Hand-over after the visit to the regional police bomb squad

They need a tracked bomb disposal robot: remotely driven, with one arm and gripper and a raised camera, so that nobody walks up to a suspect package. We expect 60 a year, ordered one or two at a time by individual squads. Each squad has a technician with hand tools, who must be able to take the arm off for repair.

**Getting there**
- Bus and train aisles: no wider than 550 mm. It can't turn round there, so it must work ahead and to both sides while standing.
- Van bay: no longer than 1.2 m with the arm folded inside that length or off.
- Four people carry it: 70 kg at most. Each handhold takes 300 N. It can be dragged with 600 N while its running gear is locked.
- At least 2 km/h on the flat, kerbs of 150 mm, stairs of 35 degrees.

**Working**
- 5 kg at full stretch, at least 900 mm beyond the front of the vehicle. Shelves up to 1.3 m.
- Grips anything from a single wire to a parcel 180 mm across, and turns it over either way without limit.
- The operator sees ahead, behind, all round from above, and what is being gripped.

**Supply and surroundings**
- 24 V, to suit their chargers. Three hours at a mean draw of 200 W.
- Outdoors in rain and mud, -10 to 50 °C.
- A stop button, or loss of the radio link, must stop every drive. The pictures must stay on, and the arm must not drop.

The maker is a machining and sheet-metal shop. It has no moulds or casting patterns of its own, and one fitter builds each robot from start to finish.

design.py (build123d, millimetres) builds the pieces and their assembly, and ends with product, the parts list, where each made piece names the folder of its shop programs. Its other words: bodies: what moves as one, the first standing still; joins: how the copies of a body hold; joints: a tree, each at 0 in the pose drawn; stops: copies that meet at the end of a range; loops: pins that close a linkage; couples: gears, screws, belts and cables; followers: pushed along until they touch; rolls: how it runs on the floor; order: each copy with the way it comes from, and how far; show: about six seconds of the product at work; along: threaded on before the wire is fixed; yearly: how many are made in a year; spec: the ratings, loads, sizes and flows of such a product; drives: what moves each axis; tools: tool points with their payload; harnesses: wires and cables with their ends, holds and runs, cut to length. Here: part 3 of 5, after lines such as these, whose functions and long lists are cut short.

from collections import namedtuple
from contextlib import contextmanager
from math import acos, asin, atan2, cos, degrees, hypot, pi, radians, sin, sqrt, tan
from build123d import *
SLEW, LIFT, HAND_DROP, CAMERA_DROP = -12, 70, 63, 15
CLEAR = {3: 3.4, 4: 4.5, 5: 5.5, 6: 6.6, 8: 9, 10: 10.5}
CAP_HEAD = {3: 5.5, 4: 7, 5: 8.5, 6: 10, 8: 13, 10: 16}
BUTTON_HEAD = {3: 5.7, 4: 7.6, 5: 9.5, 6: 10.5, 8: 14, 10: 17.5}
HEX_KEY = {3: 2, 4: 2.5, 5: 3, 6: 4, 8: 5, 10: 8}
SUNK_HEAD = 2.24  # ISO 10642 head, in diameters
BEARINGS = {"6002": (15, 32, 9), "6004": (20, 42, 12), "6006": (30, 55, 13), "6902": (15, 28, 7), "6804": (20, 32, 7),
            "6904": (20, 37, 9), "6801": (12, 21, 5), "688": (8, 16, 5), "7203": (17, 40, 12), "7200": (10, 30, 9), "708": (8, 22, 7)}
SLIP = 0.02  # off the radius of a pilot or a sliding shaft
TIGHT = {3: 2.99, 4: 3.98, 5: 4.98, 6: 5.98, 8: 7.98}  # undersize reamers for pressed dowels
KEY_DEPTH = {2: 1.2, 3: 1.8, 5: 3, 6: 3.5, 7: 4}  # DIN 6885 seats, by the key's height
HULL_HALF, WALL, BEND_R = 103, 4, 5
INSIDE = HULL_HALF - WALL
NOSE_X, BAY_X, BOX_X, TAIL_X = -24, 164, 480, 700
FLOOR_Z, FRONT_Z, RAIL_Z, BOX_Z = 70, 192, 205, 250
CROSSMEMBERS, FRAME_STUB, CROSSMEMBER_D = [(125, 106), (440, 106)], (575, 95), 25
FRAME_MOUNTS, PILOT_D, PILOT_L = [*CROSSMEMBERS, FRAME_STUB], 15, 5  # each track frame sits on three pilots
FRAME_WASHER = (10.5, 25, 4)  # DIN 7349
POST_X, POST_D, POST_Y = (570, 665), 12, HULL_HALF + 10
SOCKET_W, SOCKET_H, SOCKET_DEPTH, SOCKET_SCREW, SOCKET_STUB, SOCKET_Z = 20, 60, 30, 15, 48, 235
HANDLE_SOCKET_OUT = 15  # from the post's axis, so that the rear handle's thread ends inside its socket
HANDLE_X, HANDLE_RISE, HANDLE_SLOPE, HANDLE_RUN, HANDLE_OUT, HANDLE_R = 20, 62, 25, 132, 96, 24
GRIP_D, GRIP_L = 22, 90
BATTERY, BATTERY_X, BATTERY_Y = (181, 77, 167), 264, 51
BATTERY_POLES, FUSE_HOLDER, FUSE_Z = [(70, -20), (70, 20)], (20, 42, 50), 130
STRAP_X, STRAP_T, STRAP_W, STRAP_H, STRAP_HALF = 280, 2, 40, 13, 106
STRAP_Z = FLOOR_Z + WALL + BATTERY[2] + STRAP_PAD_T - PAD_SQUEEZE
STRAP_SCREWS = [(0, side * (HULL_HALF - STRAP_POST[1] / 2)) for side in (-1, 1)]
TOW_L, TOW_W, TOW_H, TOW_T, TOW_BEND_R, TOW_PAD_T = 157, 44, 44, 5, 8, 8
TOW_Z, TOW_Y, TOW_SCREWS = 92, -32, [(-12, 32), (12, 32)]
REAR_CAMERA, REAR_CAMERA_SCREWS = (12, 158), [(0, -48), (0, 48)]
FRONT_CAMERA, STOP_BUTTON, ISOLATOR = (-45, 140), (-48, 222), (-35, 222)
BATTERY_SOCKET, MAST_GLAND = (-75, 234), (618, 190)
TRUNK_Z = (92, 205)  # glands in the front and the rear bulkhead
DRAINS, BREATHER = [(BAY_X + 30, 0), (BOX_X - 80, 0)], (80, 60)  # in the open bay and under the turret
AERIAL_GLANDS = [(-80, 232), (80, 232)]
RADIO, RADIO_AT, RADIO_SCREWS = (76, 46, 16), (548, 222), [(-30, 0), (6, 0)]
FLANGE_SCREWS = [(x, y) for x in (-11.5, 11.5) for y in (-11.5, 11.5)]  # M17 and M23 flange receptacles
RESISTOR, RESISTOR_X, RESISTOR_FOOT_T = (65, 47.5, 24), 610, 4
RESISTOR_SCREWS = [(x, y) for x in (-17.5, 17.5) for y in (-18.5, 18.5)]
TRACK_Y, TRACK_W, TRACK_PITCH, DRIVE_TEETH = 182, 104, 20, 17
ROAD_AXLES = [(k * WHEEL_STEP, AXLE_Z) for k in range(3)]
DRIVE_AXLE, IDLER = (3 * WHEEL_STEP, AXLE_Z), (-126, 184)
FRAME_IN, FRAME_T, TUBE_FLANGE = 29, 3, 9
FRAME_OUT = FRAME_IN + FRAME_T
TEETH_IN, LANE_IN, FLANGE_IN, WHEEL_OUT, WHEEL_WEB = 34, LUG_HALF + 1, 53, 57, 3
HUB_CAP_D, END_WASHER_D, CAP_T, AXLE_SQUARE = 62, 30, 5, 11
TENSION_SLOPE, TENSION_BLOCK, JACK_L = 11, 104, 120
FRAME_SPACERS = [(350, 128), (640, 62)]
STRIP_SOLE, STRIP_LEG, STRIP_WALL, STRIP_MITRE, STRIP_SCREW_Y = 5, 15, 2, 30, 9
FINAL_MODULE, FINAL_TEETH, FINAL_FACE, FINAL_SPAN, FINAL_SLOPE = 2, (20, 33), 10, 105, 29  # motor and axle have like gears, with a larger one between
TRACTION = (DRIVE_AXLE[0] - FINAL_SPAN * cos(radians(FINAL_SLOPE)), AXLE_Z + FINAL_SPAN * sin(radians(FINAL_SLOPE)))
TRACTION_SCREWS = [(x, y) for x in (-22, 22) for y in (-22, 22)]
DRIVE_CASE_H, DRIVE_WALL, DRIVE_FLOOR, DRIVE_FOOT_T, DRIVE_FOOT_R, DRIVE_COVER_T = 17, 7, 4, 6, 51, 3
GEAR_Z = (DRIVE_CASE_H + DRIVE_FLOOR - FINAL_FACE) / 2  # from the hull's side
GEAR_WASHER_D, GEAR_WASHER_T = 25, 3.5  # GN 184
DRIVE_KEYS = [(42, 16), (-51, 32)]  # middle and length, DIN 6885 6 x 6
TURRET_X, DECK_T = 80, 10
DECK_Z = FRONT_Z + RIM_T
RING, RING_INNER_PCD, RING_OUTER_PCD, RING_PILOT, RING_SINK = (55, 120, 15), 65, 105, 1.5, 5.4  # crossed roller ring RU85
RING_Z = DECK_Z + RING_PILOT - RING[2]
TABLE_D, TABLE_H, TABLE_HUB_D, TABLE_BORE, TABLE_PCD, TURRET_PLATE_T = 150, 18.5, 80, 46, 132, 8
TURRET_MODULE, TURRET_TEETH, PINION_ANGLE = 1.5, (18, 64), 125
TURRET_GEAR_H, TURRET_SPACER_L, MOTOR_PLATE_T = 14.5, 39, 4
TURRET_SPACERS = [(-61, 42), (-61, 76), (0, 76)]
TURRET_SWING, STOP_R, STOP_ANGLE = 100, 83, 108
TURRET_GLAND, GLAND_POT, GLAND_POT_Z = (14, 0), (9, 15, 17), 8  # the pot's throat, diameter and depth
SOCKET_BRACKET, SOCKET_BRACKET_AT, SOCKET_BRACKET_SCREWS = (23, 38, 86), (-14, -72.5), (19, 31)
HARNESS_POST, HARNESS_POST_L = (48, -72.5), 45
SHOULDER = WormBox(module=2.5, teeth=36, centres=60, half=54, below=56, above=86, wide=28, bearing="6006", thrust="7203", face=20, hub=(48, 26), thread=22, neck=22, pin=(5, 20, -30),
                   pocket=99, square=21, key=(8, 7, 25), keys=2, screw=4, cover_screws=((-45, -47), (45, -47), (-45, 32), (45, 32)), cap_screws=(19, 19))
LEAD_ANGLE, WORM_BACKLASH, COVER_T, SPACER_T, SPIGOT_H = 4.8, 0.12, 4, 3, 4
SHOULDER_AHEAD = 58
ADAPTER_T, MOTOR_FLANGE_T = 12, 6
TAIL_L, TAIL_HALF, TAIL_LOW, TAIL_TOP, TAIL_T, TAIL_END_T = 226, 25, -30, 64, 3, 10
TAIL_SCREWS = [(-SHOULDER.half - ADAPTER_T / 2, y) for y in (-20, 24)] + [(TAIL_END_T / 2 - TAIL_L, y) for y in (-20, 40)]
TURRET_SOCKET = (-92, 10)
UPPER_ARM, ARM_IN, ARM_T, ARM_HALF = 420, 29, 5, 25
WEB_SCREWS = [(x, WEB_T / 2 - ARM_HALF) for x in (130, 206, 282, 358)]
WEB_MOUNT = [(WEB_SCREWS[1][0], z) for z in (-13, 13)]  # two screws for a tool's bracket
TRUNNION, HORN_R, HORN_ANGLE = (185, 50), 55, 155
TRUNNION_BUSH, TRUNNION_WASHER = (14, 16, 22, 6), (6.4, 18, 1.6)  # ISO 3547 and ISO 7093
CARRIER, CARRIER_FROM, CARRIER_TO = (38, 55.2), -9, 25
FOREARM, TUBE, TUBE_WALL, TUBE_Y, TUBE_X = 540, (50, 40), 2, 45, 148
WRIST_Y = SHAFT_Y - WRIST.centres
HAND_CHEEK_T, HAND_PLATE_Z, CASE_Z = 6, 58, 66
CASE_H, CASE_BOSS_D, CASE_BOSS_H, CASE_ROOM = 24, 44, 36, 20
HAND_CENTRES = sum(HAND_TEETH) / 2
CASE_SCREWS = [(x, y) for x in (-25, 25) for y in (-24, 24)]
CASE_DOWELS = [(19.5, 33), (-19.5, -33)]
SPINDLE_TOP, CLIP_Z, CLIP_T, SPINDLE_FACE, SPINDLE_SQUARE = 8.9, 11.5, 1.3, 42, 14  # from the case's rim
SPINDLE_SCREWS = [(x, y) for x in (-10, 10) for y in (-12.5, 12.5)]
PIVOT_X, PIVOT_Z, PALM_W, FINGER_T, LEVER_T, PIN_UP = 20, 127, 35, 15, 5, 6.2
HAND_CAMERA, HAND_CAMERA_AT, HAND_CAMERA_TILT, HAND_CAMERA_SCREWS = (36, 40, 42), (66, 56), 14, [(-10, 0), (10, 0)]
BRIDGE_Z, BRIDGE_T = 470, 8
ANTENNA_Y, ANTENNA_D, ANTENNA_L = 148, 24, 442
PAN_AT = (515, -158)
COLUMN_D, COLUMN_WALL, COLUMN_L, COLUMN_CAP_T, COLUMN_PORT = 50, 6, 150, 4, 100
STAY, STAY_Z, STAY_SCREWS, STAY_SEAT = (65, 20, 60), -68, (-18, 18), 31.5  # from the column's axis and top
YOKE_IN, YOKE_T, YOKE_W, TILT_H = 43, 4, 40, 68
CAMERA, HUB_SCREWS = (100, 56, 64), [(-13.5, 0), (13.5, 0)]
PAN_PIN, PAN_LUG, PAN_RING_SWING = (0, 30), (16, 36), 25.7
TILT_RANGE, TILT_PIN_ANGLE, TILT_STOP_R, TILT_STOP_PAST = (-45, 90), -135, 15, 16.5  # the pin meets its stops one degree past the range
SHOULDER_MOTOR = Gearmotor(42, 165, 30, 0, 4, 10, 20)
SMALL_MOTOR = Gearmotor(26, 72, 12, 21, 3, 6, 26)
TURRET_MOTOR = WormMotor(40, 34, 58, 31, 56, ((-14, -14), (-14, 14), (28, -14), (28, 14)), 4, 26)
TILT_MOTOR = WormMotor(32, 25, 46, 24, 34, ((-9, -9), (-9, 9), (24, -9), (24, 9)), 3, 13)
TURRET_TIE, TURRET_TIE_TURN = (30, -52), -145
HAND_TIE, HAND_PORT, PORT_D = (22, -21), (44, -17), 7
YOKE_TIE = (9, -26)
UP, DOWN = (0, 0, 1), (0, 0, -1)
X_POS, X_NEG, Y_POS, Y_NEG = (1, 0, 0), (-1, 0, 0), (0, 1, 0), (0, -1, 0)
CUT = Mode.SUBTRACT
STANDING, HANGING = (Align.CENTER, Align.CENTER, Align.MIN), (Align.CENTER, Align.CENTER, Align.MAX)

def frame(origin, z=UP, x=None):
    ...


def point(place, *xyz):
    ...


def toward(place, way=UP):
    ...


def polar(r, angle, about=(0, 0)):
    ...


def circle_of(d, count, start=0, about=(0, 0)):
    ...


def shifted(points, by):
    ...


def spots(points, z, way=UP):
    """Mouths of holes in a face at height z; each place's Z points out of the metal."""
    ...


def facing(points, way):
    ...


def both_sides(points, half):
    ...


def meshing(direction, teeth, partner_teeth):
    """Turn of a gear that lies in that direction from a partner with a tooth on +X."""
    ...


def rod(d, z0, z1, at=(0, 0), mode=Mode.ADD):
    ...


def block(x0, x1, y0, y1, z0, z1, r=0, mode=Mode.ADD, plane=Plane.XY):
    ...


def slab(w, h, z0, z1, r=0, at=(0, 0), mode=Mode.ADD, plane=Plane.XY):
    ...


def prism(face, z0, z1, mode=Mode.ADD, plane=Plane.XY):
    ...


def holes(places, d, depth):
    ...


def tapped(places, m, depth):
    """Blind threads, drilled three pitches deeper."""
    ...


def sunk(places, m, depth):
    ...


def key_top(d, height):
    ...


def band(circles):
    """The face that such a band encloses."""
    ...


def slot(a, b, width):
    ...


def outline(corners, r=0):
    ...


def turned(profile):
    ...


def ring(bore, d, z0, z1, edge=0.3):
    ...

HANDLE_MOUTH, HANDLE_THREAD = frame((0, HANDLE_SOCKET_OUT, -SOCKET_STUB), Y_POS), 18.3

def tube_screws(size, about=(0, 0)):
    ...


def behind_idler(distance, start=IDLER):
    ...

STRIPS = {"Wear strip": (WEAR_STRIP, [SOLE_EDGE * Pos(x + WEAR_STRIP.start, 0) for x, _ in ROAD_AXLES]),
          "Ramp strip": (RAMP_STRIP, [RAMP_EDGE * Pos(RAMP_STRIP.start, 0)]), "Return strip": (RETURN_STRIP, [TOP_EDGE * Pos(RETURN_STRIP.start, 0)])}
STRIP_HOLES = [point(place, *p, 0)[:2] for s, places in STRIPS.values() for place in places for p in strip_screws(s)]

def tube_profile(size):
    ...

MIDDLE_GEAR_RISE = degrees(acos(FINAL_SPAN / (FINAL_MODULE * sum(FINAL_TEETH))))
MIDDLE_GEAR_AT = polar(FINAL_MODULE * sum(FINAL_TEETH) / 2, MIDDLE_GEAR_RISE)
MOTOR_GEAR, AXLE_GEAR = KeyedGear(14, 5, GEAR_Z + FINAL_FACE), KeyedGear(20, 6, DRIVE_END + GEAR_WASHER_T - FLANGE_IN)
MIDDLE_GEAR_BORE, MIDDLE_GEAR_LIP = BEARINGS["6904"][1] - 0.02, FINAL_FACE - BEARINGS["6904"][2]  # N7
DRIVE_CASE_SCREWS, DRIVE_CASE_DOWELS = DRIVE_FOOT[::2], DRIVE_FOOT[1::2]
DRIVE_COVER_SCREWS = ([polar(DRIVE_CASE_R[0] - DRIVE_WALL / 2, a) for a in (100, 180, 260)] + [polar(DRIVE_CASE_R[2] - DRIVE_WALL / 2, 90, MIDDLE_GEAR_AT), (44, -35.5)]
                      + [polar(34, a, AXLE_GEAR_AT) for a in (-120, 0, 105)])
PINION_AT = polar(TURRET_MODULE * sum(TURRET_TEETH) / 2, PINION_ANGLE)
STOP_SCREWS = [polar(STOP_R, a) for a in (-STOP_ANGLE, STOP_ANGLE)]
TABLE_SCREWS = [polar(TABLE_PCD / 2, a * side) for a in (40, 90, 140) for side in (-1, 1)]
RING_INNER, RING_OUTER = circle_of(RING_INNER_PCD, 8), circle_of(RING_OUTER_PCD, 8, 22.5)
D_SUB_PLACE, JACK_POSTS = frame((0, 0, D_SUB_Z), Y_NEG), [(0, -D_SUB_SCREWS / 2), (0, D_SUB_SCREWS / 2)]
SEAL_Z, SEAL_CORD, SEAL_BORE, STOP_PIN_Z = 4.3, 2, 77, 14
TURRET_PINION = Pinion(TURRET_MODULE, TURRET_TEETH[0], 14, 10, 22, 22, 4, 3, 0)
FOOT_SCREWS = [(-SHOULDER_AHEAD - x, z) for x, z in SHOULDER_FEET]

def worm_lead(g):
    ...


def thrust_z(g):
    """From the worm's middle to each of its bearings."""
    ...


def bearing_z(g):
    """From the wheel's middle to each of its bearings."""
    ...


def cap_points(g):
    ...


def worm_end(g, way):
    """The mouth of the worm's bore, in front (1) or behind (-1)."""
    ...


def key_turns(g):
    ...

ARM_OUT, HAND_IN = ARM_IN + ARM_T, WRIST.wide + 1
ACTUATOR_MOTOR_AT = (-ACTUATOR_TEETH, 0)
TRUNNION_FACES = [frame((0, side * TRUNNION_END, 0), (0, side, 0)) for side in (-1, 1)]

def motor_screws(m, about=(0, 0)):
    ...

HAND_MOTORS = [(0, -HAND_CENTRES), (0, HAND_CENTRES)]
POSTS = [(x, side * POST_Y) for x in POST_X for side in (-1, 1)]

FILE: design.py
ANTENNAS = [(POST_X[1], side * ANTENNA_Y) for side in (-1, 1)]
POST_L = BRIDGE_Z - SOCKET_Z + SOCKET_DEPTH
COLUMN_SCREWS = circle_of(COLUMN_D - COLUMN_WALL, 3)
COLUMN_AT = (PAN_AT[0] + HAND_CENTRES, PAN_AT[1])
STAY_REACH = Vector(*COLUMN_AT) - Vector(*POSTS[0])  # to the nearest post, in the column's frame
STAY_PLACE = Pos(0, 0, STAY_Z) * Rot(0, 0, degrees(atan2(STAY_REACH.Y, STAY_REACH.X)))


def stay_screws(x):
    return facing([(x, 0, z) for z in STAY_SCREWS], X_POS)


def make_bridge_post():
    with BuildPart() as post:
        rod(POST_D, 0, POST_L)
        tapped([Pos(0, 0, POST_L)], 6, 14)
        holes(facing([(0, POST_D / 2, SOCKET_DEPTH - SOCKET_SCREW)], Y_POS), 5, POST_D)
    return post.part


def make_bridge_plate():
    pan = Pos(*PAN_AT) * Rot(0, 0, 90)
    with BuildPart() as plate:
        with BuildSketch():
            add(slot(*ANTENNAS, 32))
            add([slot(front, rear, 24) for front, rear in zip(POSTS[:2], POSTS[2:])])
            add(band([(PAN_AT[0] - 36, PAN_AT[1], 30), (PAN_AT[0], PAN_AT[1] - 1, 33), (*COLUMN_AT, 30), (*POSTS[0], 13)]))
        extrude(amount=BRIDGE_T)
        sunk(spots(POSTS, BRIDGE_T), 6, BRIDGE_T)
        holes(spots(ANTENNAS, BRIDGE_T), 16, BRIDGE_T)  # M16x1.5 antenna studs
        holes(spots([PAN_AT], BRIDGE_T), 10.6, BRIDGE_T)
        holes(spots([COLUMN_AT], BRIDGE_T), SMALL_MOTOR.pilot + SLIP, BRIDGE_T)
        holes([pan * p for p in spots(CASE_SCREWS, BRIDGE_T)], 3, BRIDGE_T)
        holes([pan * p for p in spots(CASE_DOWELS, BRIDGE_T)], TIGHT[3], BRIDGE_T)
        sunk([pan * p for p in spots(motor_screws(SMALL_MOTOR, HAND_MOTORS[0]), BRIDGE_T)], 3, BRIDGE_T)
        sunk(spots([(COLUMN_AT[0] - x, COLUMN_AT[1] + y) for x, y in COLUMN_SCREWS], BRIDGE_T), 3, BRIDGE_T)
    return plate.part


def make_mast_column():
    with BuildPart() as column:
        rod(COLUMN_D, -COLUMN_L, 0)
        rod(COLUMN_D - 2 * COLUMN_WALL, -COLUMN_L, 0, mode=CUT)
        tapped(spots(COLUMN_SCREWS, 0) + spots(COLUMN_SCREWS, -COLUMN_L, DOWN), 3, 9)
        holes(facing([(COLUMN_D / 2, 0, -COLUMN_PORT)], X_POS), PORT_D, COLUMN_D / 2)
        holes([STAY_PLACE * p for p in stay_screws(COLUMN_D / 2)], 4, COLUMN_D / 2)
    return column.part


def make_column_stay():
    length, width, height = STAY
    with BuildPart() as stay:
        block(0, length, -width / 2, width / 2, -height / 2, height / 2, 3)
        rod(COLUMN_D, -height / 2, height / 2, mode=CUT)
        holes([Pos(STAY_REACH.length, 0, height / 2)], POST_D + 0.2, height)
        holes(stay_screws(length), CLEAR[4], length)
        holes(stay_screws(length), 8.5, length - STAY_SEAT)
    return stay.part


def make_column_cap():
    with BuildPart() as cap:
        rod(COLUMN_D + 2, 0, COLUMN_CAP_T)
        rod(17.3, 0, COLUMN_CAP_T, mode=CUT)
        holes(spots(COLUMN_SCREWS, COLUMN_CAP_T), CLEAR[3], COLUMN_CAP_T)
        holes(spots(FLANGE_SCREWS, COLUMN_CAP_T), 3, COLUMN_CAP_T)
    return cap.part


def make_pan_stop_ring():
    """The yoke's pin carries its lug round until that meets a screw head of the gear case: 186 degrees each way."""
    width, reach = PAN_LUG
    with BuildPart() as part:
        with BuildSketch(Plane.XY.offset(CASE_H)):
            Circle(CASE_BOSS_D / 2 + 4)
            Rectangle(reach, width, align=(Align.MAX, Align.CENTER))
            fillet(vertices().group_by(Axis.X)[1], 5.5)
            Circle(CASE_BOSS_D / 2 + 0.15, mode=CUT)
        extrude(amount=SPINDLE_FACE - CASE_H - 0.5)
    return part.part


PAN_LINER = ring(8.2, 10 - 2 * SLIP, -BRIDGE_T - 3, SPINDLE_TOP + 10)


def make_pan_liner():
    with BuildPart() as liner:  # rain that follows the cable down the spindle falls out under the bridge
        turned(PAN_LINER)
    return liner.part


YOKE_OUT = YOKE_IN + YOKE_T
TILT_STOPS = [frame((-x, YOKE_OUT, TILT_H + z), Y_POS) for end, past in zip(TILT_RANGE, (-TILT_STOP_PAST, TILT_STOP_PAST)) for x, z in [polar(TILT_STOP_R, TILT_PIN_ANGLE + end + past)]]
TILT_MOTOR_PLACE = frame((0, -YOKE_OUT, TILT_H), Y_POS, DOWN)


def make_camera_yoke():
    with BuildPart() as yoke:
        block(-YOKE_OUT, YOKE_OUT, 0, 2 * TILT_H, -YOKE_W / 2, YOKE_W / 2, BEND_R + YOKE_T, plane=Plane.YZ)
        block(-YOKE_IN, YOKE_IN, YOKE_T, 3 * TILT_H, -YOKE_W / 2, YOKE_W / 2, BEND_R, CUT, Plane.YZ)
        block(-YOKE_W / 2, YOKE_W / 2, -TILT_H, TILT_H + 16, -YOKE_OUT, YOKE_OUT, 12, Mode.INTERSECT, Plane.XZ)
        rod(14, 0, YOKE_T, mode=CUT)
        holes(spots([*SPINDLE_SCREWS, YOKE_TIE], YOKE_T), 3, YOKE_T)
        holes([TILT_MOTOR_PLACE * Pos(0, 0, YOKE_T)], 14.2, YOKE_T)
        holes([TILT_MOTOR_PLACE * p for p in spots(TILT_MOTOR.screws, YOKE_T)], 3, YOKE_T)
        holes(facing([(0, YOKE_OUT, TILT_H)], Y_POS), 10, YOKE_T)
        holes(spots([PAN_PIN], YOKE_T) + TILT_STOPS, 4, YOKE_T)
    return yoke.part


HUB_L = YOKE_IN - CAMERA[2] / 2 - 1.2
CAMERA_HUB = [(4, 0), (18.5, 0, 0.3), (18.5, 3, 0.3), (8, 3), (8, HUB_L, 0.3), (4, HUB_L)]
TILT_PIN = Rot(0, 0, TILT_PIN_ANGLE) * frame((8, 0, 6.5), X_POS)


def make_camera_hub():
    with BuildPart() as hub:
        turned(CAMERA_HUB)
        sunk(spots([(y, x) for x, y in HUB_SCREWS], 3), 3, 3)
        holes(facing([(8, 0, 6.5)], X_POS), 3, 8)
        holes([TILT_PIN], TIGHT[4], 8)
    return hub.part


# ================================================================ bought units
def gearmotor(m):
    """Gearhead, motor and encoder, behind the mounting face at z = 0."""
    r, head, encoder = m.d / 2, -0.42 * m.length, 14 - m.length
    turned([(0, -m.length), (r - 1, -m.length, 1), (r - 1, encoder), (r - 0.4, encoder), (r - 0.4, head), (r, head), (r, 0, 0.3), (m.pilot / 2, 0), (m.pilot / 2, 2, 0.3),
            (m.shaft / 2 + 0.05, 2), (m.shaft / 2 + 0.05, -12), (0, -12)])
    if m.pcd:
        holes(spots(motor_screws(m), 0), m.screw, 9)


def make_shoulder_motor():
    with BuildPart() as motor:
        slab(48, 48, -MOTOR_FLANGE_T, 0, 4)
        rod(20, -MOTOR_FLANGE_T, 0, mode=CUT)
        gearmotor(SHOULDER_MOTOR)
        holes(spots(cap_points(SHOULDER), 0), CLEAR[4], MOTOR_FLANGE_T)
    return motor.part


def make_shoulder_motor_shaft():
    with BuildPart() as shaft:
        rod(SHOULDER_MOTOR.shaft, -12, SHOULDER_MOTOR.reach)
        block(0, 6.5, -1.5, 1.5, 3, 14)
    return shaft.part


def make_gearmotor(m):
    with BuildPart() as motor:
        gearmotor(m)
    return motor.part


def make_keyed_shaft(g, reach):
    with BuildPart() as shaft:
        rod(g.bore, -12, reach)
        block(0, key_top(g.bore, g.key), 0.01 - g.key / 2, g.key / 2 - 0.01, 5, reach - 1)
    return shaft.part


def make_flatted_shaft(d, reach):
    with BuildPart() as shaft:
        rod(d, -12, reach)
        block(d / 2 - 0.5, d, -d, d, 3, reach, mode=CUT)
    return shaft.part


def make_worm_gearmotor(m):
    end = m.length - m.w / 2
    with BuildPart() as motor:
        block(-m.w / 2, end, -m.w / 2, m.w / 2, -m.h, 0, 3)
        rod(14, 0, 2)
        with Locations(frame((end, 0, -m.h / 2), X_POS)):
            Cylinder(m.d / 2, m.motor, align=STANDING)
        holes([Pos(0, 0, 2)], 8.1, 14)
        holes(spots(m.screws, 0), CLEAR[m.screw], m.h)
    return motor.part


def make_battery():
    top = BATTERY[2]
    with BuildPart() as battery:
        slab(*BATTERY[:2], 0, top, 4)
        chamfer(battery.edges().group_by(Axis.Z)[-1], 2)
        for pole in BATTERY_POLES:
            rod(16, top, top + 4, pole)
        block(-30, 30, top - 10, top + 12, 42, 56, 8, plane=Plane.YZ)  # pull loop
        block(-28, 28, top, top + 10, 42, 56, 4.9, CUT, Plane.YZ)
    return battery.part


def make_main_fuse():
    with BuildPart() as holder:
        slab(*FUSE_HOLDER[:2], 0, FUSE_HOLDER[2], 3)
    return holder.part


def make_braking_resistor():
    length, width, height = RESISTOR
    with BuildPart() as resistor:
        slab(length, width, 0, RESISTOR_FOOT_T)
        slab(length, 27, 0, height)
        holes(spots(RESISTOR_SCREWS, RESISTOR_FOOT_T), CLEAR[4], RESISTOR_FOOT_T)
    return resistor.part


def make_radio():
    with BuildPart() as radio:
        slab(*RADIO[:2], 0, RADIO[2], 3)
        holes(spots(RADIO_SCREWS, 0, DOWN), 4, 8)
    return radio.part


def make_antenna():
    r = ANTENNA_D / 2
    with BuildPart() as antenna:
        turned([(0, -22), (5, -22), (5, -12), (8, -12, 1), (8, 0), (r + 1, 0), (r + 1, 40, 1), (r - 0.5, 40), (r - 0.5, ANTENNA_L - 14), (r, ANTENNA_L - 14),
                (r, ANTENNA_L, 3), (0, ANTENNA_L)])
    return antenna.part


def make_zoom_camera():
    length, height, width = CAMERA
    with BuildPart() as camera:
        slab(height, width, -length / 2 + 5, length / 2 + 5, 9, plane=Plane.YZ)
        chamfer(camera.edges().group_by(Axis.X)[0], 4)
        slab(height - 5, width - 5, length / 2 - 5, length / 2 + 5, 7, mode=CUT, plane=Plane.YZ)  # sun hood
        with Locations(frame((length / 2 - 5, 0, 0), X_POS)):
            Cylinder(20, 6, align=STANDING)
        holes([frame((length / 2 + 1, 0, 0), X_POS)], 33, 3)
        holes(both_sides([(y, x) for x, y in HUB_SCREWS], width / 2), 3, 7)
        holes(facing([(0, height / 2, 0)], Y_POS), 8, 10)
    return camera.part


LAMP_D, LAMP_H = 58, 33


def make_lamp():
    r = LAMP_D / 2
    with BuildPart() as lamp:
        revolve(Pos(0, 0, LAMP_H) * outline([(-26, 0), (-26, 14), (-18, r - 5), (-4, r - 1), (16, r - 1), (16, r), (24, r), (24, r - 4), (21, r - 4), (21, 0)]), Axis((0, 0, LAMP_H), X_POS))
        rod(18, 0, 10)
        rod(8, -8, 0)
    return lamp.part


HAND_CAMERA_THREADS = spots(HAND_CAMERA_SCREWS, HAND_CAMERA[2] / 2)


def make_gripper_camera():
    length, height, width = HAND_CAMERA
    with BuildPart() as camera:
        slab(length, height, -width / 2, width / 2, 3)
        holes(facing([(length / 2, 0, 0)], X_POS), 18, 2)
        holes(facing([(length / 2, y, z) for y in (-11, 11) for z in (-14, 14)], X_POS), 6, 1)  # lamps
        holes(HAND_CAMERA_THREADS, 4, 8)
    return camera.part


def make_rear_camera():
    with BuildPart() as camera:
        slab(36, 126, 0, 30, 8)
        chamfer(camera.edges().group_by(Axis.Z)[-1], 2)
        holes(spots([(0, 24), (0, -2), (0, -26)], 30), 20, 2)  # lens and two lamps
        holes(spots(REAR_CAMERA_SCREWS, 30), CLEAR[4], 30)
        holes(spots(REAR_CAMERA_SCREWS, 30), 8, 4)
    return camera.part


def make_front_camera():
    with BuildPart() as camera:
        turned([(0, -26), (8, -26), (8, 0), (11, 0), (11, 4, 1.5), (5, 4), (5, 3), (0, 3)])
    return camera.part


PANEL_SEAL_T, PANEL_SEAL_SQUEEZE = 1.5, 0.3


def panel_switch():
    rod(22, -14, 5)
    rod(21, -36, -14)
    rod(29, PANEL_SEAL_T - PANEL_SEAL_SQUEEZE, 5)


def make_stop_button():
    with BuildPart() as button:
        panel_switch()
        turned([(0, 5), (8, 5), (8, 12), (15, 12), (15, 21, 3), (0, 21)])
    return button.part


def make_isolator():
    with BuildPart() as switch:
        panel_switch()
        slab(8, 27, 5, 20, 3)
    return switch.part


def make_panel_nut():
    with BuildPart() as nut:
        turned(ring(22, 29, 0, 5))
    return nut.part


def receptacle_flange(m):
    slab(30, 30, 0, 3, 3)
    rod(m, -8, 0)
    holes(spots(FLANGE_SCREWS, 3), CLEAR[3], 3)


RECEPTACLE_H, ELBOW_SOCKET_H, PLUG_GRIP, PLUG_LENGTH = 18, 20, 10, {17: 52, 23: 58}
ANGLED_MOUTH = frame((RECEPTACLE_H + 8, 0, ELBOW_SOCKET_H), X_POS)


def make_receptacle(m):
    with BuildPart() as socket:
        receptacle_flange(m)
        rod(m, 3, RECEPTACLE_H)
    return socket.part


def make_angled_receptacle():
    with BuildPart() as socket:
        receptacle_flange(17)
        turned(ring(0, 20, 3, ELBOW_SOCKET_H + 11, 2))
        with Locations(frame((0, 0, ELBOW_SOCKET_H), X_POS)):
            Cylinder(8.5, RECEPTACLE_H + 8, align=STANDING)
    return socket.part


def make_plug(m):
    r, length = m / 2, PLUG_LENGTH[m]
    with BuildPart() as plug:
        turned([(0, 0), (r, 0), (r, -PLUG_GRIP), (r + 3.5, -PLUG_GRIP, 1), (r + 3.5, 8, 1), (r + 2.5, 8), (r + 2.5, length - 18), (r - 2.5, length), (0, length)])
    return plug.part


def make_gland(m):
    across, height, bore = {12: (15, 22, 5), 16: (19, 25, 9)}[m]  # the seal, closed on its cable
    with BuildPart() as gland:
        with BuildSketch():
            RegularPolygon(across / 2, 6, major_radius=False)
        extrude(amount=3.5)
        turned([(0, -8), (m / 2, -8), (m / 2, 0), (0.4 * across, 3.5), (0.4 * across, 5.5), (0.56 * across, 5.5), (0.56 * across, height - 6), (0.4 * across, height), (0, height)])
        rod(bore, -8, height, mode=CUT)
    return gland.part


def make_barrier_gland():
    throat, pot, depth = GLAND_POT
    with BuildPart() as gland:
        hexagon(22, 0, 4)
        turned([(0, -8), (8, -8), (8, 0), (10, 0), (10, GLAND_POT_Z + depth, 1), (0, GLAND_POT_Z + depth)])
        rod(throat, -8, GLAND_POT_Z, mode=CUT)
        rod(pot, GLAND_POT_Z, GLAND_POT_Z + depth, mode=CUT)
    return gland.part


def make_grommet():
    with BuildPart() as grommet:
        turned([(2.8, -6), (PORT_D / 2, -6), (PORT_D / 2, 0), (5, 0), (5, 1, 0.4), (3.2, 1), (2, -2), (2, -3)])
    return grommet.part


TIE_H = 6


def make_tie_mount():
    with BuildPart() as mount:
        slab(15, 10, 0, TIE_H, 2)
        holes([Pos(0, 0, TIE_H)], 6.2, TIE_H - 2)
        holes([Pos(0, 0, TIE_H)], CLEAR[3], TIE_H)
        slab(4, 10, 3.8, 5, mode=CUT)
    return mount.part


def make_grip():
    with BuildPart() as grip:
        turned([(POST_D / 2, 0), (GRIP_D / 2 + 2, 0), (GRIP_D / 2 + 2, 4), (GRIP_D / 2, 6), (GRIP_D / 2, GRIP_L - 8), (GRIP_D / 2 + 1.5, GRIP_L - 6), (GRIP_D / 2 + 1.5, GRIP_L, 2),
                (0, GRIP_L), (0, GRIP_L - 3), (POST_D / 2, GRIP_L - 3)])
    return grip.part


def make_bearing_ring(size, outer):
    bore, d, width = BEARINGS[size]
    race = bore + 0.32 * (d - bore)
    with BuildPart() as part:
        rod(d if outer else race, 0, width)
        rod(race + 0.4 if outer else bore, 0, width, mode=CUT)
    return part.part


def make_bush(bore, d, flange, length, flange_t):
    with BuildPart() as bush:
        turned([(bore / 2 + SLIP, flange_t - length), (d / 2, flange_t - length, 0.3), (d / 2, 0), (flange / 2, 0), (flange / 2, flange_t), (bore / 2 + SLIP, flange_t)])
    return bush.part


def make_washer(bore, d, thickness):
    with BuildPart() as washer:
        rod(d, 0, thickness)
        rod(bore, 0, thickness, mode=CUT)
    return washer.part


def make_dowel(d, length):
    with BuildPart() as dowel:
        turned(ring(0, d, 0, length))
    return dowel.part


def make_key(width, height, length):
    with BuildPart() as key:
        prism(slot(((width - length) / 2, 0), ((length - width) / 2, 0), width), 0, height)
    return key.part


def make_square_ended_key(width, height, length):
    with BuildPart() as key:
        slab(length - 0.2, width, 0, height)
    return key.part


def make_e_clip():
    with BuildPart() as clip:
        rod(23, 0, CLIP_T)
        rod(12, 0, CLIP_T, mode=CUT)
        block(0, 12, -5.1, 5.1, 0, CLIP_T, mode=CUT)
    return clip.part


def hexagon(across, z0, z1, mode=Mode.ADD):
    prism(outline(circle_of(across / cos(pi / 6), 6)), z0, z1, mode)


def make_nut(m, across, height):
    with BuildPart() as nut:
        hexagon(across, 0, height)
        rod(m, 0, height, mode=CUT)
    return nut.part


def make_thumb_screw():
    with BuildPart() as screw:
        turned([(0, -14), (2.5, -14, 0.5), (2.5, 0), (5, 0), (5, 11), (10, 11, 0.5), (10, 16, 0.5), (0, 16)])
    return screw.part


def make_breather_drain():
    with BuildPart() as plug:
        hexagon(17, 0, 5)
        rod(12, -WALL, 0)
    return plug.part

def make_screw(kind, m, length):
    r, sunk_r, button_r = m / 2, SUNK_HEAD * m / 2, BUTTON_HEAD[m] / 2
    head = {"Cap": [(r, 0), (CAP_HEAD[m] / 2, 0), (CAP_HEAD[m] / 2, m, 0.1 * m), (0, m)],
            "Button": [(r, 0), (button_r, 0), (button_r, 0.08 * m), (0.9 * button_r, 0.22 * m), (0.42 * button_r, 0.55 * m), (0, 0.55 * m)],
            "Countersunk": [(r, r - sunk_r), (sunk_r, 0), (0, 0)]}.get(kind, [(r, 0), (0, 0)])
    top = head[-1][1]
    with BuildPart() as screw:
        turned([(0, -length), (r, -length, 0.1 * m), *head])
        if kind == "Hexagon":
            hexagon(CAP_HEAD[m], 0, 0.66 * m)
        else:
            hexagon(r if kind == "Set" else HEX_KEY[m], top - 0.4 * m, top, CUT)
    return screw.part


# ================================================================ frames of the links
SIDE_VIEW = Location(Plane.XZ)  # X along the hull, Y up, Z to the robot's left
DRIVE_CASE_AT = SIDE_VIEW * Pos(*TRACTION) * Rot(0, 0, -FINAL_SLOPE)
TURRET = Pos(TURRET_X, 0, 0) * Rot(0, 0, SLEW)
TURRET_PLATE = TURRET * Pos(0, 0, RING_Z + RING[2] + TABLE_H)
SHOULDER_AT = TURRET_PLATE * frame((-SHOULDER_AHEAD, 0, TURRET_PLATE_T + SHOULDER.below), Y_POS, X_NEG)
ARM_AT = SHOULDER_AT * Rot(0, 0, LIFT)
FOREARM_AT = ARM_AT * Pos(UPPER_ARM, 0, 0) * Rot(0, 0, -LIFT)
WRIST_AT = FOREARM_AT * Pos(FOREARM, WRIST_Y, 0)
HAND_AT = WRIST_AT * Rot(0, 0, -HAND_DROP)
GRIPPER_AT = HAND_AT * frame((0, 0, 0), X_POS, Y_POS)
FINGERS_AT = [GRIPPER_AT * Rot(0, 0, turn) * frame((PIVOT_X, 0, PIVOT_Z), Y_NEG, X_POS) for turn in (0, 180)]
ROLL_CASE = GRIPPER_AT * Pos(0, 0, CASE_Z) * Rot(0, 0, 180)
PAN_CASE = Pos(*PAN_AT, BRIDGE_Z + BRIDGE_T) * Rot(0, 0, 90)
YOKE_AT = Pos(*PAN_AT, BRIDGE_Z + BRIDGE_T + SPINDLE_FACE)
CAMERA_AT = YOKE_AT * frame((0, 0, TILT_H), Y_POS, X_NEG) * Rot(0, 0, -CAMERA_DROP)


def actuator_reach(elbow):
    """From the trunnion to the horn's pin, in the upper arm's frame."""
    return Vector(*polar(HORN_R, HORN_ANGLE - LIFT + elbow, (UPPER_ARM, 0))) - Vector(*TRUNNION)


ACTUATOR_L = actuator_reach(0).length
ACTUATOR_AT = ARM_AT * Pos(*TRUNNION) * Rot(0, 0, degrees(asin(actuator_reach(0).Y / ACTUATOR_L))) * frame((0, 0, 0), X_POS, Y_POS)


def wall(x, at=(0, 0), way=X_POS):
    return frame((x, *at), way, Y_POS)


# ================================================================ the list of copies, in the order of assembly
PLACES, TIES, BODIES, ORDER, JOINS, JOINTS, COUPLES, STOPS, FOLLOWERS = {}, {}, {"hull": []}, [], [], [], [], [], []
BENCH = [ORDER]


def copy(body, piece, place):
    PLACES.setdefault(piece, []).append(place)
    BODIES.setdefault(body, []).append(f"{piece}-{len(PLACES[piece])}")
    return BODIES[body][-1]


def step(names, way, **how):
    BENCH[-1].append({"put": names, **(how if "path" in how or "in_place" in how else {"from": list(way or UP), "travel": 80, **how})})


def put(body, piece, place, way=UP, join=None, **how):
    """Fits one copy, which comes from that side of its own frame."""
    name = copy(body, piece, place)
    step([name], toward(place, way), **how)
    if join:
        JOINS.append([name, *join])
    return name


def screws(body, kind, m, length, on, places, reach=5):
    """Drives screws, each with medium thread lock; those that point the same way make one step."""
    ways = {}
    for place in places:
        ways.setdefault(tuple(toward(on * place)), []).append(copy(body, f"{kind} screw M{m}x{length}", on * place))
    for way, names in ways.items():
        step(names, way, travel=length + reach)
    return [name for names in ways.values() for name in names]


def unit(fixed, moving, place, way=UP, turn=0, **how):
    """Fits a bought unit: (body, piece) of its fixed and of its moving part."""
    names = [copy(*fixed, place), copy(*moving, place * Rot(0, 0, turn))]
    step(names, toward(place, way), **how)
    return names


def bearing(size, housing, shaft, place, way=UP):
    return unit((housing, f"Bearing {size} outer"), (shaft, f"Bearing {size} inner"), place, way)


@contextmanager
def group(name, way, **how):
    """Builds a sub-assembly on the bench, then fits it."""
    BENCH.append([])
    yield
    steps = BENCH.pop()
    BENCH[-1].append({"group": name, "steps": steps})
    step(["@" + name], way, **how)


def hinge(name, on, moves, place, **more):
    JOINTS.append({"name": name, "type": "hinge", "on": on, "moves": moves, "at": point(place, 0, 0, 0), "axis": toward(place), **more})


def couple(follows, drive, between, **more):
    COUPLES.append({"follows": follows, "drive": drive, "between": between, **more})


def set_screw(body, m, on, shaft, z):
    """On the flat of a shaft, from +X."""
    length = m + 2
    screws(body, "Set", m, length, on, facing([(shaft / 2 - 0.5 + length, 0, z)], X_POS))


def fit_pinion(body, piece, g, place, way):
    name = put(body, piece, place, way)
    z, length = (g.face + g.length) / 2, g.screw + 1
    if g.key:
        screws(body, "Set", g.screw, length, place, facing([(key_top(g.bore, g.key) + length, 0, z)], X_POS))
    else:
        set_screw(body, g.screw, place, g.bore, z)
    return name


def fit_key(body, size, on, d, z, kind="Key"):
    put(body, "{} {}x{}x{}".format(kind, *size), on * frame((d / 2 - KEY_DEPTH[size[1]], 0, z), X_POS, UP))


def fit_cap(body, piece, place):
    put(body, piece, place)
    screws(body, "Countersunk", 6, 16, place, [Pos(0, 0, CAP_T)])


def fit_through_wall(piece, m, place, thickness=WALL, **how):
    """Screws a gland or stud into its tapped hole, and locks it from behind."""
    put("hull", piece, place)
    put("hull", f"Gland nut M{m}", place * Pos(0, 0, -thickness) * FLIP, **(how or {"travel": 20}))


def bedded_on(name):
    """What covers a hole in a sealed room is screwed down on flange sealant."""
    return name, "glue"  # it seals and carries no load


def fit_receptacle(body, piece, place, join=None):
    put(body, piece, place, join=join)
    screws(body, "Button", 3, 6, place, spots(FLANGE_SCREWS, 3), 45)


def fit_tie_mount(name, body, place):
    TIES[name] = put(body, "Tie mount", place), place
    screws(body, "Button", 3, 5, place, [Pos(0, 0, 2)])


FLIP = Rot(180, 0, 0)
SOCKETS = [Pos(x, side * POST_Y, z) * Rot(0, 0, 90 - 90 * side) for x, z in ((HANDLE_X, FRONT_Z), (POST_X[0], SOCKET_Z), (POST_X[1], SOCKET_Z)) for side in (-1, 1)]
SIDES = (("left", -1), ("right", 1))


def lock_socket(place):
    out, length = (HANDLE_SOCKET_OUT, 20) if place in SOCKETS[4:] else (SOCKET_W / 2, 12)
    screws("hull", "Button", 5, length, place, facing([(0, out, -SOCKET_SCREW)], Y_POS))


def fit_hull():
    welded = (put("hull", "Hull tub", Pos()), "weld")  # TIG fillets
    put("hull", "Battery frame", Pos(BATTERY_X, 0, FLOOR_Z + WALL), join=welded)
    for x, z in CROSSMEMBERS:
        put("hull", "Crossmember", frame((x, 0, z), Y_POS), join=welded)
    for _, side in SIDES:
        put("hull", "Frame stub", frame((FRAME_STUB[0], 0, FRAME_STUB[1]), (0, side, 0)), join=welded)
    for place in spots(shifted(STRAP_SCREWS, (STRAP_X, 0)), STRAP_Z):
        put("hull", "Strap post", place, join=welded)
    for piece, x in (("Front bulkhead", BAY_X - WALL), ("Rear bulkhead", BOX_X), ("Nose plate", NOSE_X), ("Tail plate", TAIL_X - WALL)):
        put("hull", piece, wall(x), Y_POS, welded)
    for z in (INSIDE, -HULL_HALF):
        side = put("hull", "Box side", SIDE_VIEW * Pos(0, 0, z), Y_POS, welded)
        JOINS.extend([side, other, "weld"] for other in ("Rear bulkhead-1", "Tail plate-1"))
    deck_rim = put("hull", "Deck rim", Pos(0, 0, FRONT_Z), join=welded)
    JOINS.extend([deck_rim, other, "weld"] for other in ("Nose plate-1", "Front bulkhead-1"))
    box_rim = put("hull", "Box rim", Pos(0, 0, BOX_Z))
    JOINS.extend([box_rim, other, "weld"] for other in ("Box side-1", "Box side-2", "Rear bulkhead-1", "Tail plate-1"))
    for k, place in enumerate(SOCKETS):
        name = put("hull", "Post socket" if k < 4 else "Handle socket", place, Y_POS, welded)
        if k >= 2:
            JOINS.append([name, f"Box side-{1 + k % 2}", "weld"])
    put("hull", "Tow pad", wall(TAIL_X, (TOW_Y, TOW_Z)), join=("Tail plate-1", "weld"))
    put("hull", "Breather drain", frame((*BREATHER, FLOOR_Z), DOWN))
    fit_through_wall("Gland M16", 16, wall(BAY_X, (0, TRUNK_Z[0])), path=[[-10, 0, 0], [0, 0, 60], [-60, 0, 0], [0, 0, 150]])
    fit_through_wall("Gland M16", 16, wall(BOX_X, (0, TRUNK_Z[1]), X_NEG))
    for place in (*(wall(TAIL_X, at) for at in AERIAL_GLANDS), SIDE_VIEW * Pos(*MAST_GLAND, HULL_HALF)):
        fit_through_wall("Gland M12", 12, place)
    fit_through_wall("Front camera", 16, wall(NOSE_X, FRONT_CAMERA, X_NEG), travel=30)
    put("hull", "Tow bracket", Pos(TAIL_X + TOW_PAD_T, TOW_Y, TOW_Z), X_POS)
    screws("hull", "Button", 6, 12, wall(TAIL_X + TOW_PAD_T, (TOW_Y, TOW_Z)), spots(TOW_SCREWS, TOW_T))
    put("hull", "Rear camera", wall(TAIL_X, REAR_CAMERA), join=bedded_on("Tail plate-1"))
    screws("hull", "Cap", 4, 30, wall(TAIL_X, REAR_CAMERA), spots(REAR_CAMERA_SCREWS, 26))


def fit_handles():
    reach = HANDLE_R * tan(radians(90 - HANDLE_SLOPE) / 2)
    x, z = polar(reach + HANDLE_RUN + HANDLE_R, 180 - HANDLE_SLOPE, (HANDLE_X, FRONT_Z - SOCKET_DEPTH + HANDLE_RISE + reach))
    for (name, side), front, rear in zip(SIDES, SOCKETS[:2], SOCKETS[4:]):
        handle = put("hull", f"{name.title()} handle", Pos(HANDLE_X, side * POST_Y, FRONT_Z - SOCKET_DEPTH))
        lock = copy("hull", "Button screw M5x12", front * frame((0, SOCKET_W / 2, -SOCKET_SCREW), Y_POS))
        step([lock], None, path=[[0, side * 17, 0], [35, 0, 0], [0, -side * 17, 0], [0, 0, 150]])  # down between hull and belt
        put("hull", "Handle grip", frame((x, side * (POST_Y + HANDLE_R + HANDLE_OUT + 3 - GRIP_L), z), (0, side, 0)), join=(handle, "glue"))
        stub = rear * HANDLE_MOUTH
        handle = put("hull", "Rear handle", stub)
        put("hull", "Handle grip", stub * Pos(0, 0, 11), join=(handle, "glue"))


def across(side, at, y, turn=0):
    """An axis that points out of the hull's side, with X turned up from the hull's x."""
    x, z = polar(1, turn)
    return frame((at[0], side * y, at[1]), (0, side, 0), (x, 0, z))


def fit_keyed_gear(body, piece, place):
    name = put(body, piece, place, DOWN)
    put(body, "Gear washer", place * Pos(0, 0, GEAR_WASHER_T) * FLIP)
    screws(body, "Countersunk", 5, 16, place, [FLIP])
    return name


def fit_final_drive(name, side):
    """All but the axle's gear, which comes in through the cover with the track frame."""
    motor, middle, out = f"{name} motor", f"{name} middle gear", (0, side, 0)
    case, outward = DRIVE_CASE_AT * Pos(0, 0, -side * HULL_HALF), (0, 0, -side)
    middle_turn = 180 - FINAL_SLOPE + meshing(-MIDDLE_GEAR_RISE, *reversed(FINAL_TEETH))
    motor_turn = middle_turn + meshing(180 - FINAL_SLOPE + MIDDLE_GEAR_RISE - middle_turn, *FINAL_TEETH)
    mount, shaft = across(side, TRACTION, INSIDE, 180), across(side, TRACTION, INSIDE, motor_turn)
    post = across(side, point(case, *MIDDLE_GEAR_AT, 0)[::2], HULL_HALF + GEAR_Z, middle_turn)
    with group(f"{name} drive case", out):
        housing = put("hull", f"{name.title()} drive case", case, outward, bedded_on("Hull tub-1"))
        for place in spots(DRIVE_CASE_DOWELS, side * WALL, outward):
            put("hull", "Dowel 6x10", case * place, join=(housing, "press"))
    screws("hull", "Button", 5, 10, case, spots(DRIVE_CASE_SCREWS, -side * DRIVE_FOOT_T, outward))
    gearbox = copy("hull", "Traction motor", mount)
    step([gearbox, copy(motor, "Traction motor shaft", shaft)], None, path=[[0, -side * 38, 0], [-9, 0, 0], [0, 0, 250]])
    JOINS.append([gearbox, *bedded_on("Hull tub-1")])
    screws("hull", "Countersunk", 5, 16, mount, spots(TRACTION_SCREWS, WALL + DRIVE_FLOOR))
    driver = fit_keyed_gear(motor, "Motor gear", shaft * Pos(0, 0, WALL + MOTOR_GEAR.length) * FLIP)
    with group(middle, out):
        gear = put(middle, "Middle gear", post)
        outer, _ = bearing("6904", middle, "hull", post * Pos(0, 0, MIDDLE_GEAR_LIP))
        JOINS.append([outer, gear, "press"])
    put("hull", "Post spacer", post * Pos(0, 0, FINAL_FACE))
    put("hull", "Drive cover", case * Pos(0, 0, -side * (DRIVE_CASE_H + DRIVE_COVER_T / 2) - DRIVE_COVER_T / 2), outward, bedded_on(housing))
    screws("hull", "Button", 3, 10, case, spots(DRIVE_COVER_SCREWS, -side * (DRIVE_CASE_H + DRIVE_COVER_T), outward))
    hinge(motor, "hull", motor, case)
    hinge(middle, "hull", middle, case * Pos(*MIDDLE_GEAR_AT, -side * (GEAR_Z + FINAL_FACE / 2)))
    return driver, gear


def fit_track(name, side):
    out, outward = (0, side, 0), (0, 0, -side)
    middle = Pos(0, side * TRACK_Y, 0) * SIDE_VIEW
    drive = f"{name} track"
    axles = [(drive, DRIVE_AXLE, "6004", "Drive wheel"), (f"{name} idler", IDLER, "6002", "Idler wheel")]
    axles += [(f"{name} wheel {k + 1}", at, "6002", "Road wheel") for k, at in enumerate(ROAD_AXLES)]
    drive_axis = across(side, DRIVE_AXLE, TRACK_Y, 180 - FINAL_SLOPE)
    motor_gear, middle_gear = fit_final_drive(name, side)

    def axis(at):
        return across(side, at, TRACK_Y)

    def fit_frame_plate(way):
        plane = middle * Pos(0, 0, way * (FRAME_IN + FRAME_T / 2))
        put("hull", "Frame plate", plane * Pos(0, 0, -FRAME_T / 2), (0, 0, way))
        for piece, (_, places) in STRIPS.items():
            step([copy("hull", piece, plane * place) for place in places], toward(plane * places[0], Y_NEG))
        screws("hull", "Button", 4, 6, plane, spots(STRIP_HOLES, way * (FRAME_T / 2 + STRIP_WALL), (0, 0, way)))

    wheels, hubs = {}, {body: drive_axis if body == drive else axis(at) for body, at, *_ in axles}
    with group(f"{name} track frame", out):
        fit_frame_plate(side)
        for body, at, size, _ in axles:
            put("hull", "Drive bearing tube" if body == drive else "Bearing tube", axis(at))
        for at in FRAME_MOUNTS:
            put("hull", "Frame sleeve", axis(at))
        for at in FRAME_SPACERS:
            put("hull", "Frame block", middle * Pos(*at), outward)
        jack = middle * Pos(*behind_idler(TENSION_BLOCK)) * Rot(0, 0, -TENSION_SLOPE)
        with group(f"{name} tensioner", None, path=[toward(jack, (15, 0, 0)), [0, side * 80, 0]]):
            put("hull", "Frame block", jack)
            put("hull", "Lock nut M8", jack * frame((10, 0, 0), X_POS))
            screws("hull", "Hexagon", 8, JACK_L, jack, facing([(tube_profile("6002")[0][0] + JACK_L - TENSION_BLOCK, 0, 0)], X_POS))
        fit_frame_plate(-side)
        screws("hull", "Button", 5, 12, middle, both_sides([p for _, at, size, _ in axles for p in tube_screws(size, at)], FRAME_OUT))
        screws("hull", "Button", 8, 16, middle, both_sides([*FRAME_SPACERS, behind_idler(TENSION_BLOCK)], FRAME_OUT))
        for body, at, size, wheel in axles:
            place = hubs[body]
            put(body, "Drive axle" if body == drive else "Wheel axle", place)
            for end, (z, length) in zip((place, place * FLIP), DRIVE_KEYS):
                bearing(size, "hull", body, end * Pos(0, 0, FRAME_OUT - BEARINGS[size][2]))
                if body == drive:
                    fit_key(body, (6, 6, length), place, 20, z)
            wheels[body] = [put(body, wheel, place * FLIP)]
            if body != drive:
                fit_cap(body, "Hub cap", place * FLIP * Pos(0, 0, FLANGE_IN))
            hinge(body, "hull", body, middle * Pos(*at))
        with group(f"{name} axle seal", (0, -side, 0)):
            collar = put(drive, "Seal collar", drive_axis * FLIP * Pos(0, 0, FLANGE_IN))
            put(drive, "V-ring", drive_axis * FLIP * Pos(0, 0, FLANGE_IN), DOWN, (collar, "press"))
        axle_gear = fit_keyed_gear(drive, "Axle gear", drive_axis * Pos(0, 0, -FLANGE_IN - AXLE_GEAR.length))
        JOINS.append([collar, axle_gear, "glue"])
    step([copy("hull", "Washer M10", axis(at) * Pos(0, 0, FRAME_OUT)) for at in FRAME_MOUNTS], out)
    screws("hull", "Cap", 10, 90, Pos(), [axis(at) * Pos(0, 0, FRAME_OUT + FRAME_WASHER[2]) for at in FRAME_MOUNTS])
    track = put("hull", "Track belt", middle, outward, travel=130)
    for body, _, _, wheel in axles:
        wheels[body].append(put(body, wheel, hubs[body]))
        fit_cap(body, "Hub cap", hubs[body] * Pos(0, 0, FLANGE_IN))
    couple(f"{name} middle gear", drive, [middle_gear, axle_gear], ratio=-FINAL_TEETH[0] / FINAL_TEETH[1])
    couple(f"{name} motor", f"{name} middle gear", [motor_gear, middle_gear], ratio=-FINAL_TEETH[1] / FINAL_TEETH[0])
    for k, (body, *_) in enumerate(axles[1:]):
        couple(body, drive, [wheels[body][k % 2], wheels[drive][k % 2]], belt=track)


SOCKET_BRACKET_PLACE = Pos(TURRET_X, 0, DECK_Z) * frame((*SOCKET_BRACKET_AT, 0), DOWN, Y_POS)
DECK_SOCKET = SOCKET_BRACKET_PLACE * D_SUB_PLACE


def fit_turret():
    deck, slewing = Pos(TURRET_X, 0, DECK_Z), Pos(TURRET_X, 0, RING_Z)
    plate = deck * Pos(0, 0, -TURRET_SPACER_L - MOTOR_PLATE_T)
    motor = plate * Pos(*PINION_AT)
    turn = SLEW + meshing(PINION_ANGLE - SLEW, *TURRET_TEETH)
    table, gear = TURRET * Pos(0, 0, RING_Z + RING[2]), TURRET * Pos(0, 0, RING_Z - TURRET_GEAR_H)
    put("hull", "Deck", deck)
    unit(("hull", "Slewing bearing outer"), ("turret", "Slewing bearing inner"), slewing, DOWN, SLEW)
    screws("hull", "Cap", 5, 16, slewing, spots(RING_OUTER, RING_SINK, DOWN))
    with group("turntable", UP):
        name = put("turret", "Turntable", table)
        put("turret", "Turret seal", table * Pos(0, 0, SEAL_Z), DOWN)
        put("turret", "Dowel 5x20", table * frame((TABLE_D / 2 - 10, 0, STOP_PIN_Z), X_POS), join=(name, "press"))
    screws("turret", "Cap", 5, 20, table, spots(RING_INNER, TABLE_H - RING_SINK))
    wheel = put("turret", "Turret gear", gear, DOWN)
    screws("turret", "Cap", 5, 20, gear, spots(RING_INNER, 0, DOWN))
    screws("hull", "Cap", 8, 10, deck, spots(STOP_SCREWS, DECK_T))
    for place in spots(TURRET_SPACERS, MOTOR_PLATE_T):
        put("hull", "Turret spacer", plate * place, DOWN)
    with group("turret drive", DOWN):
        put("hull", "Turret motor plate", plate)
        unit(("hull", "Turret motor"), ("turret pinion", "Turret motor shaft"), motor, DOWN, turn)
        screws("hull", "Cap", 4, 40, motor, spots(TURRET_MOTOR.screws, -TURRET_MOTOR.h, DOWN))
        small = fit_pinion("turret pinion", "Turret pinion", TURRET_PINION, motor * Pos(0, 0, 27) * Rot(0, 0, turn) * FLIP, DOWN)
    screws("hull", "Cap", 5, 50, plate, spots(TURRET_SPACERS, 0, DOWN))
    put("hull", "Socket bracket", SOCKET_BRACKET_PLACE)
    screws("hull", "Button", 4, 12, SOCKET_BRACKET_PLACE, spots([(0, y) for y in SOCKET_BRACKET_SCREWS], WALL))
    put("hull", "Deck socket", DECK_SOCKET)
    step([copy("hull", "Jack post", DECK_SOCKET * place) for place in spots(JACK_POSTS, 1)], toward(DECK_SOCKET))
    post = deck * Pos(*HARNESS_POST) * FLIP
    put("hull", "Harness post", post)
    screws("hull", "Countersunk", 3, 16, deck, spots([HARNESS_POST], DECK_T))
    fit_tie_mount("post", "hull", post * Pos(0, 0, HARNESS_POST_L) * Rot(0, 0, -50))
    hinge("turret", "hull", "turret", slewing, range=[-TURRET_SWING - SLEW, TURRET_SWING - SLEW])
    hinge("turret pinion", "hull", "turret pinion", motor)
    couple("turret pinion", "turret", [small, wheel], ratio=-TURRET_TEETH[1] / TURRET_TEETH[0])


def worm_place(g, box, angle):
    """The worm, turned to meet a wheel that stands at that angle."""
    return box * frame((0, g.centres, 0), X_POS, Y_NEG) * Rot(0, 0, (angle - 90) * g.teeth % 360)


def fit_worm_wheel(g, title, fixed, moving, box, angle):
    """Output shaft, wheel, bearings and cover of a worm gearbox."""
    shaft, (bore, _, width) = box * Rot(0, 0, angle), BEARINGS[g.bearing]
    bearing(g.bearing, fixed, moving, box * Pos(0, 0, -bearing_z(g) - width))
    with group(f"{title.lower()} output", toward(box)):
        put(moving, f"{title} shaft", shaft)
        for turn in key_turns(g):
            fit_key(moving, g.key, shaft * turn, bore, 0, "Square-ended key")
        put(moving, f"{title} worm wheel", shaft)
    bearing(g.bearing, fixed, moving, box * Pos(0, 0, bearing_z(g)))
    put(fixed, f"{title} cover", box)
    screws(fixed, "Countersunk", g.screw, 2 * g.screw + 4, box, spots(g.cover_screws, g.wide))


def fit_worm(g, title, body, piece, box, worm, travel):
    """The worm is pinned on its shaft, and wound in through its wheel's teeth from the front."""
    d, length, z = g.pin
    with group(f"{title.lower()} worm shaft", toward(box, X_POS), travel=travel, lead=worm_lead(g), at=point(box, 0, g.centres, 0)):
        shaft = put(body, piece, worm)
        put(body, f"{title} worm", worm)
        put(body, f"Dowel {d}x{length}", worm * frame((-length / 2, 0, z), X_POS), join=(shaft, "press"))
    return shaft


def close_worm(g, title, fixed, worm_body, box, worm):
    bearing(g.thrust, fixed, worm_body, worm * Pos(0, 0, thrust_z(g)))
    put(fixed, f"{title} worm shims", box * worm_end(g, 1) * Pos(0, 0, -SPIGOT_H))
    put(fixed, f"{title} worm cap", box * worm_end(g, 1))
    screws(fixed, "Button", g.screw, 2 * g.screw + 4, box * worm_end(g, 1), spots(cap_points(g), COVER_T))


BARRIER_GLAND = TURRET_PLATE * Pos(*TURRET_GLAND, TURRET_PLATE_T)
TURRET_RECEPTACLE = SHOULDER_AT * frame((*TURRET_SOCKET, -TAIL_HALF - TAIL_T), DOWN, X_NEG)


def fit_shoulder():
    g, box = SHOULDER, SHOULDER_AT
    worm, adapter = worm_place(g, box, LIFT), box * worm_end(g, -1)
    with group("shoulder gearbox", UP):
        put("turret", "Shoulder housing", box)
        fit_worm_wheel(g, "Shoulder", "turret", "upper arm", box, LIFT)
        fit_worm(g, "Shoulder", "shoulder worm", "Worm shaft", box, worm, 130)
        close_worm(g, "Shoulder", "turret", "shoulder worm", box, worm)
        bearing(g.thrust, "turret", "shoulder worm", worm * FLIP * Pos(0, 0, thrust_z(g)))
        put("turret", "Motor adapter", adapter)
        unit(("turret", "Shoulder motor"), ("shoulder worm", "Shoulder motor shaft"), worm * Pos(0, 0, -g.half - ADAPTER_T), DOWN)
        screws("turret", "Cap", 4, 30, adapter, spots(cap_points(g), ADAPTER_T + MOTOR_FLANGE_T))
        put("turret", "Right tail cheek", box * Pos(0, 0, TAIL_HALF))
        put("turret", "Left tail cheek", box * Pos(0, 0, -TAIL_HALF - TAIL_T), DOWN)
        put("turret", "Tail end", box * frame((TAIL_END_T - TAIL_L, g.centres, 0), X_NEG, Y_POS))
        screws("turret", "Countersunk", 3, 10, box, both_sides(TAIL_SCREWS, TAIL_HALF + TAIL_T))
        with group("turret plate", DOWN):
            put("turret", "Turret plate", TURRET_PLATE, join=bedded_on("Turntable-1"))
            put("turret", "Barrier gland", BARRIER_GLAND)
            fit_tie_mount("table", "turret", TURRET_PLATE * Pos(*TURRET_TIE, TURRET_PLATE_T) * Rot(0, 0, TURRET_TIE_TURN))
        screws("turret", "Countersunk", 6, 20, TURRET_PLATE, spots(FOOT_SCREWS, 0, DOWN))
    screws("turret", "Countersunk", 6, 16, TURRET_PLATE, spots(TABLE_SCREWS, TURRET_PLATE_T), 150)
    fit_receptacle("turret", "Angled receptacle", TURRET_RECEPTACLE)
    hinge("shoulder", "turret", "upper arm", box, range=[-24 - LIFT, 124 - LIFT])
    hinge("shoulder worm", "turret", "shoulder worm", worm)
    couple("shoulder worm", "shoulder", ["Shoulder worm-1", "Shoulder worm wheel-1"], ratio=g.teeth)


def fit_arm_plate(name, side):
    end = ARM_AT if side > 0 else ARM_AT * FLIP
    put("upper arm", "Shoulder spacer", end * Pos(0, 0, ARM_IN - SPACER_T))
    with group(f"{name} arm plate", toward(end)):
        plate = put("upper arm", "Arm plate", ARM_AT * Pos(0, 0, side * (ARM_IN + ARM_T / 2) - ARM_T / 2))
        put("upper arm", "Trunnion bush", ARM_AT * frame((*TRUNNION, side * ARM_IN), (0, 0, -side)), join=(plate, "press"))
    fit_cap("upper arm", "Shoulder cap", end * Pos(0, 0, ARM_OUT))


def fit_upper_arm():
    """The actuator's trunnions are shut in between the two plates."""
    web = ARM_AT * frame((0, -ARM_HALF, 0), Y_POS, X_POS)
    fit_arm_plate(*SIDES[0])
    fit_actuator()
    fit_arm_plate(*SIDES[1])
    for face in TRUNNION_FACES:
        put("actuator", "Washer M6", ACTUATOR_AT * face)
        screws("actuator", "Button", 6, 12, ACTUATOR_AT * face, [Pos(0, 0, TRUNNION_WASHER[2])])
    put("upper arm", "Arm web", web, DOWN)
    screws("upper arm", "Button", 4, 12, ARM_AT, both_sides(WEB_SCREWS, ARM_OUT))
    screws("upper arm", "Button", 6, 8, web, spots(WEB_MOUNT, 0, DOWN))


ELBOW_MOTOR_AT = ACTUATOR_AT * Pos(*ACTUATOR_MOTOR_AT, CARRIER_FROM) * FLIP
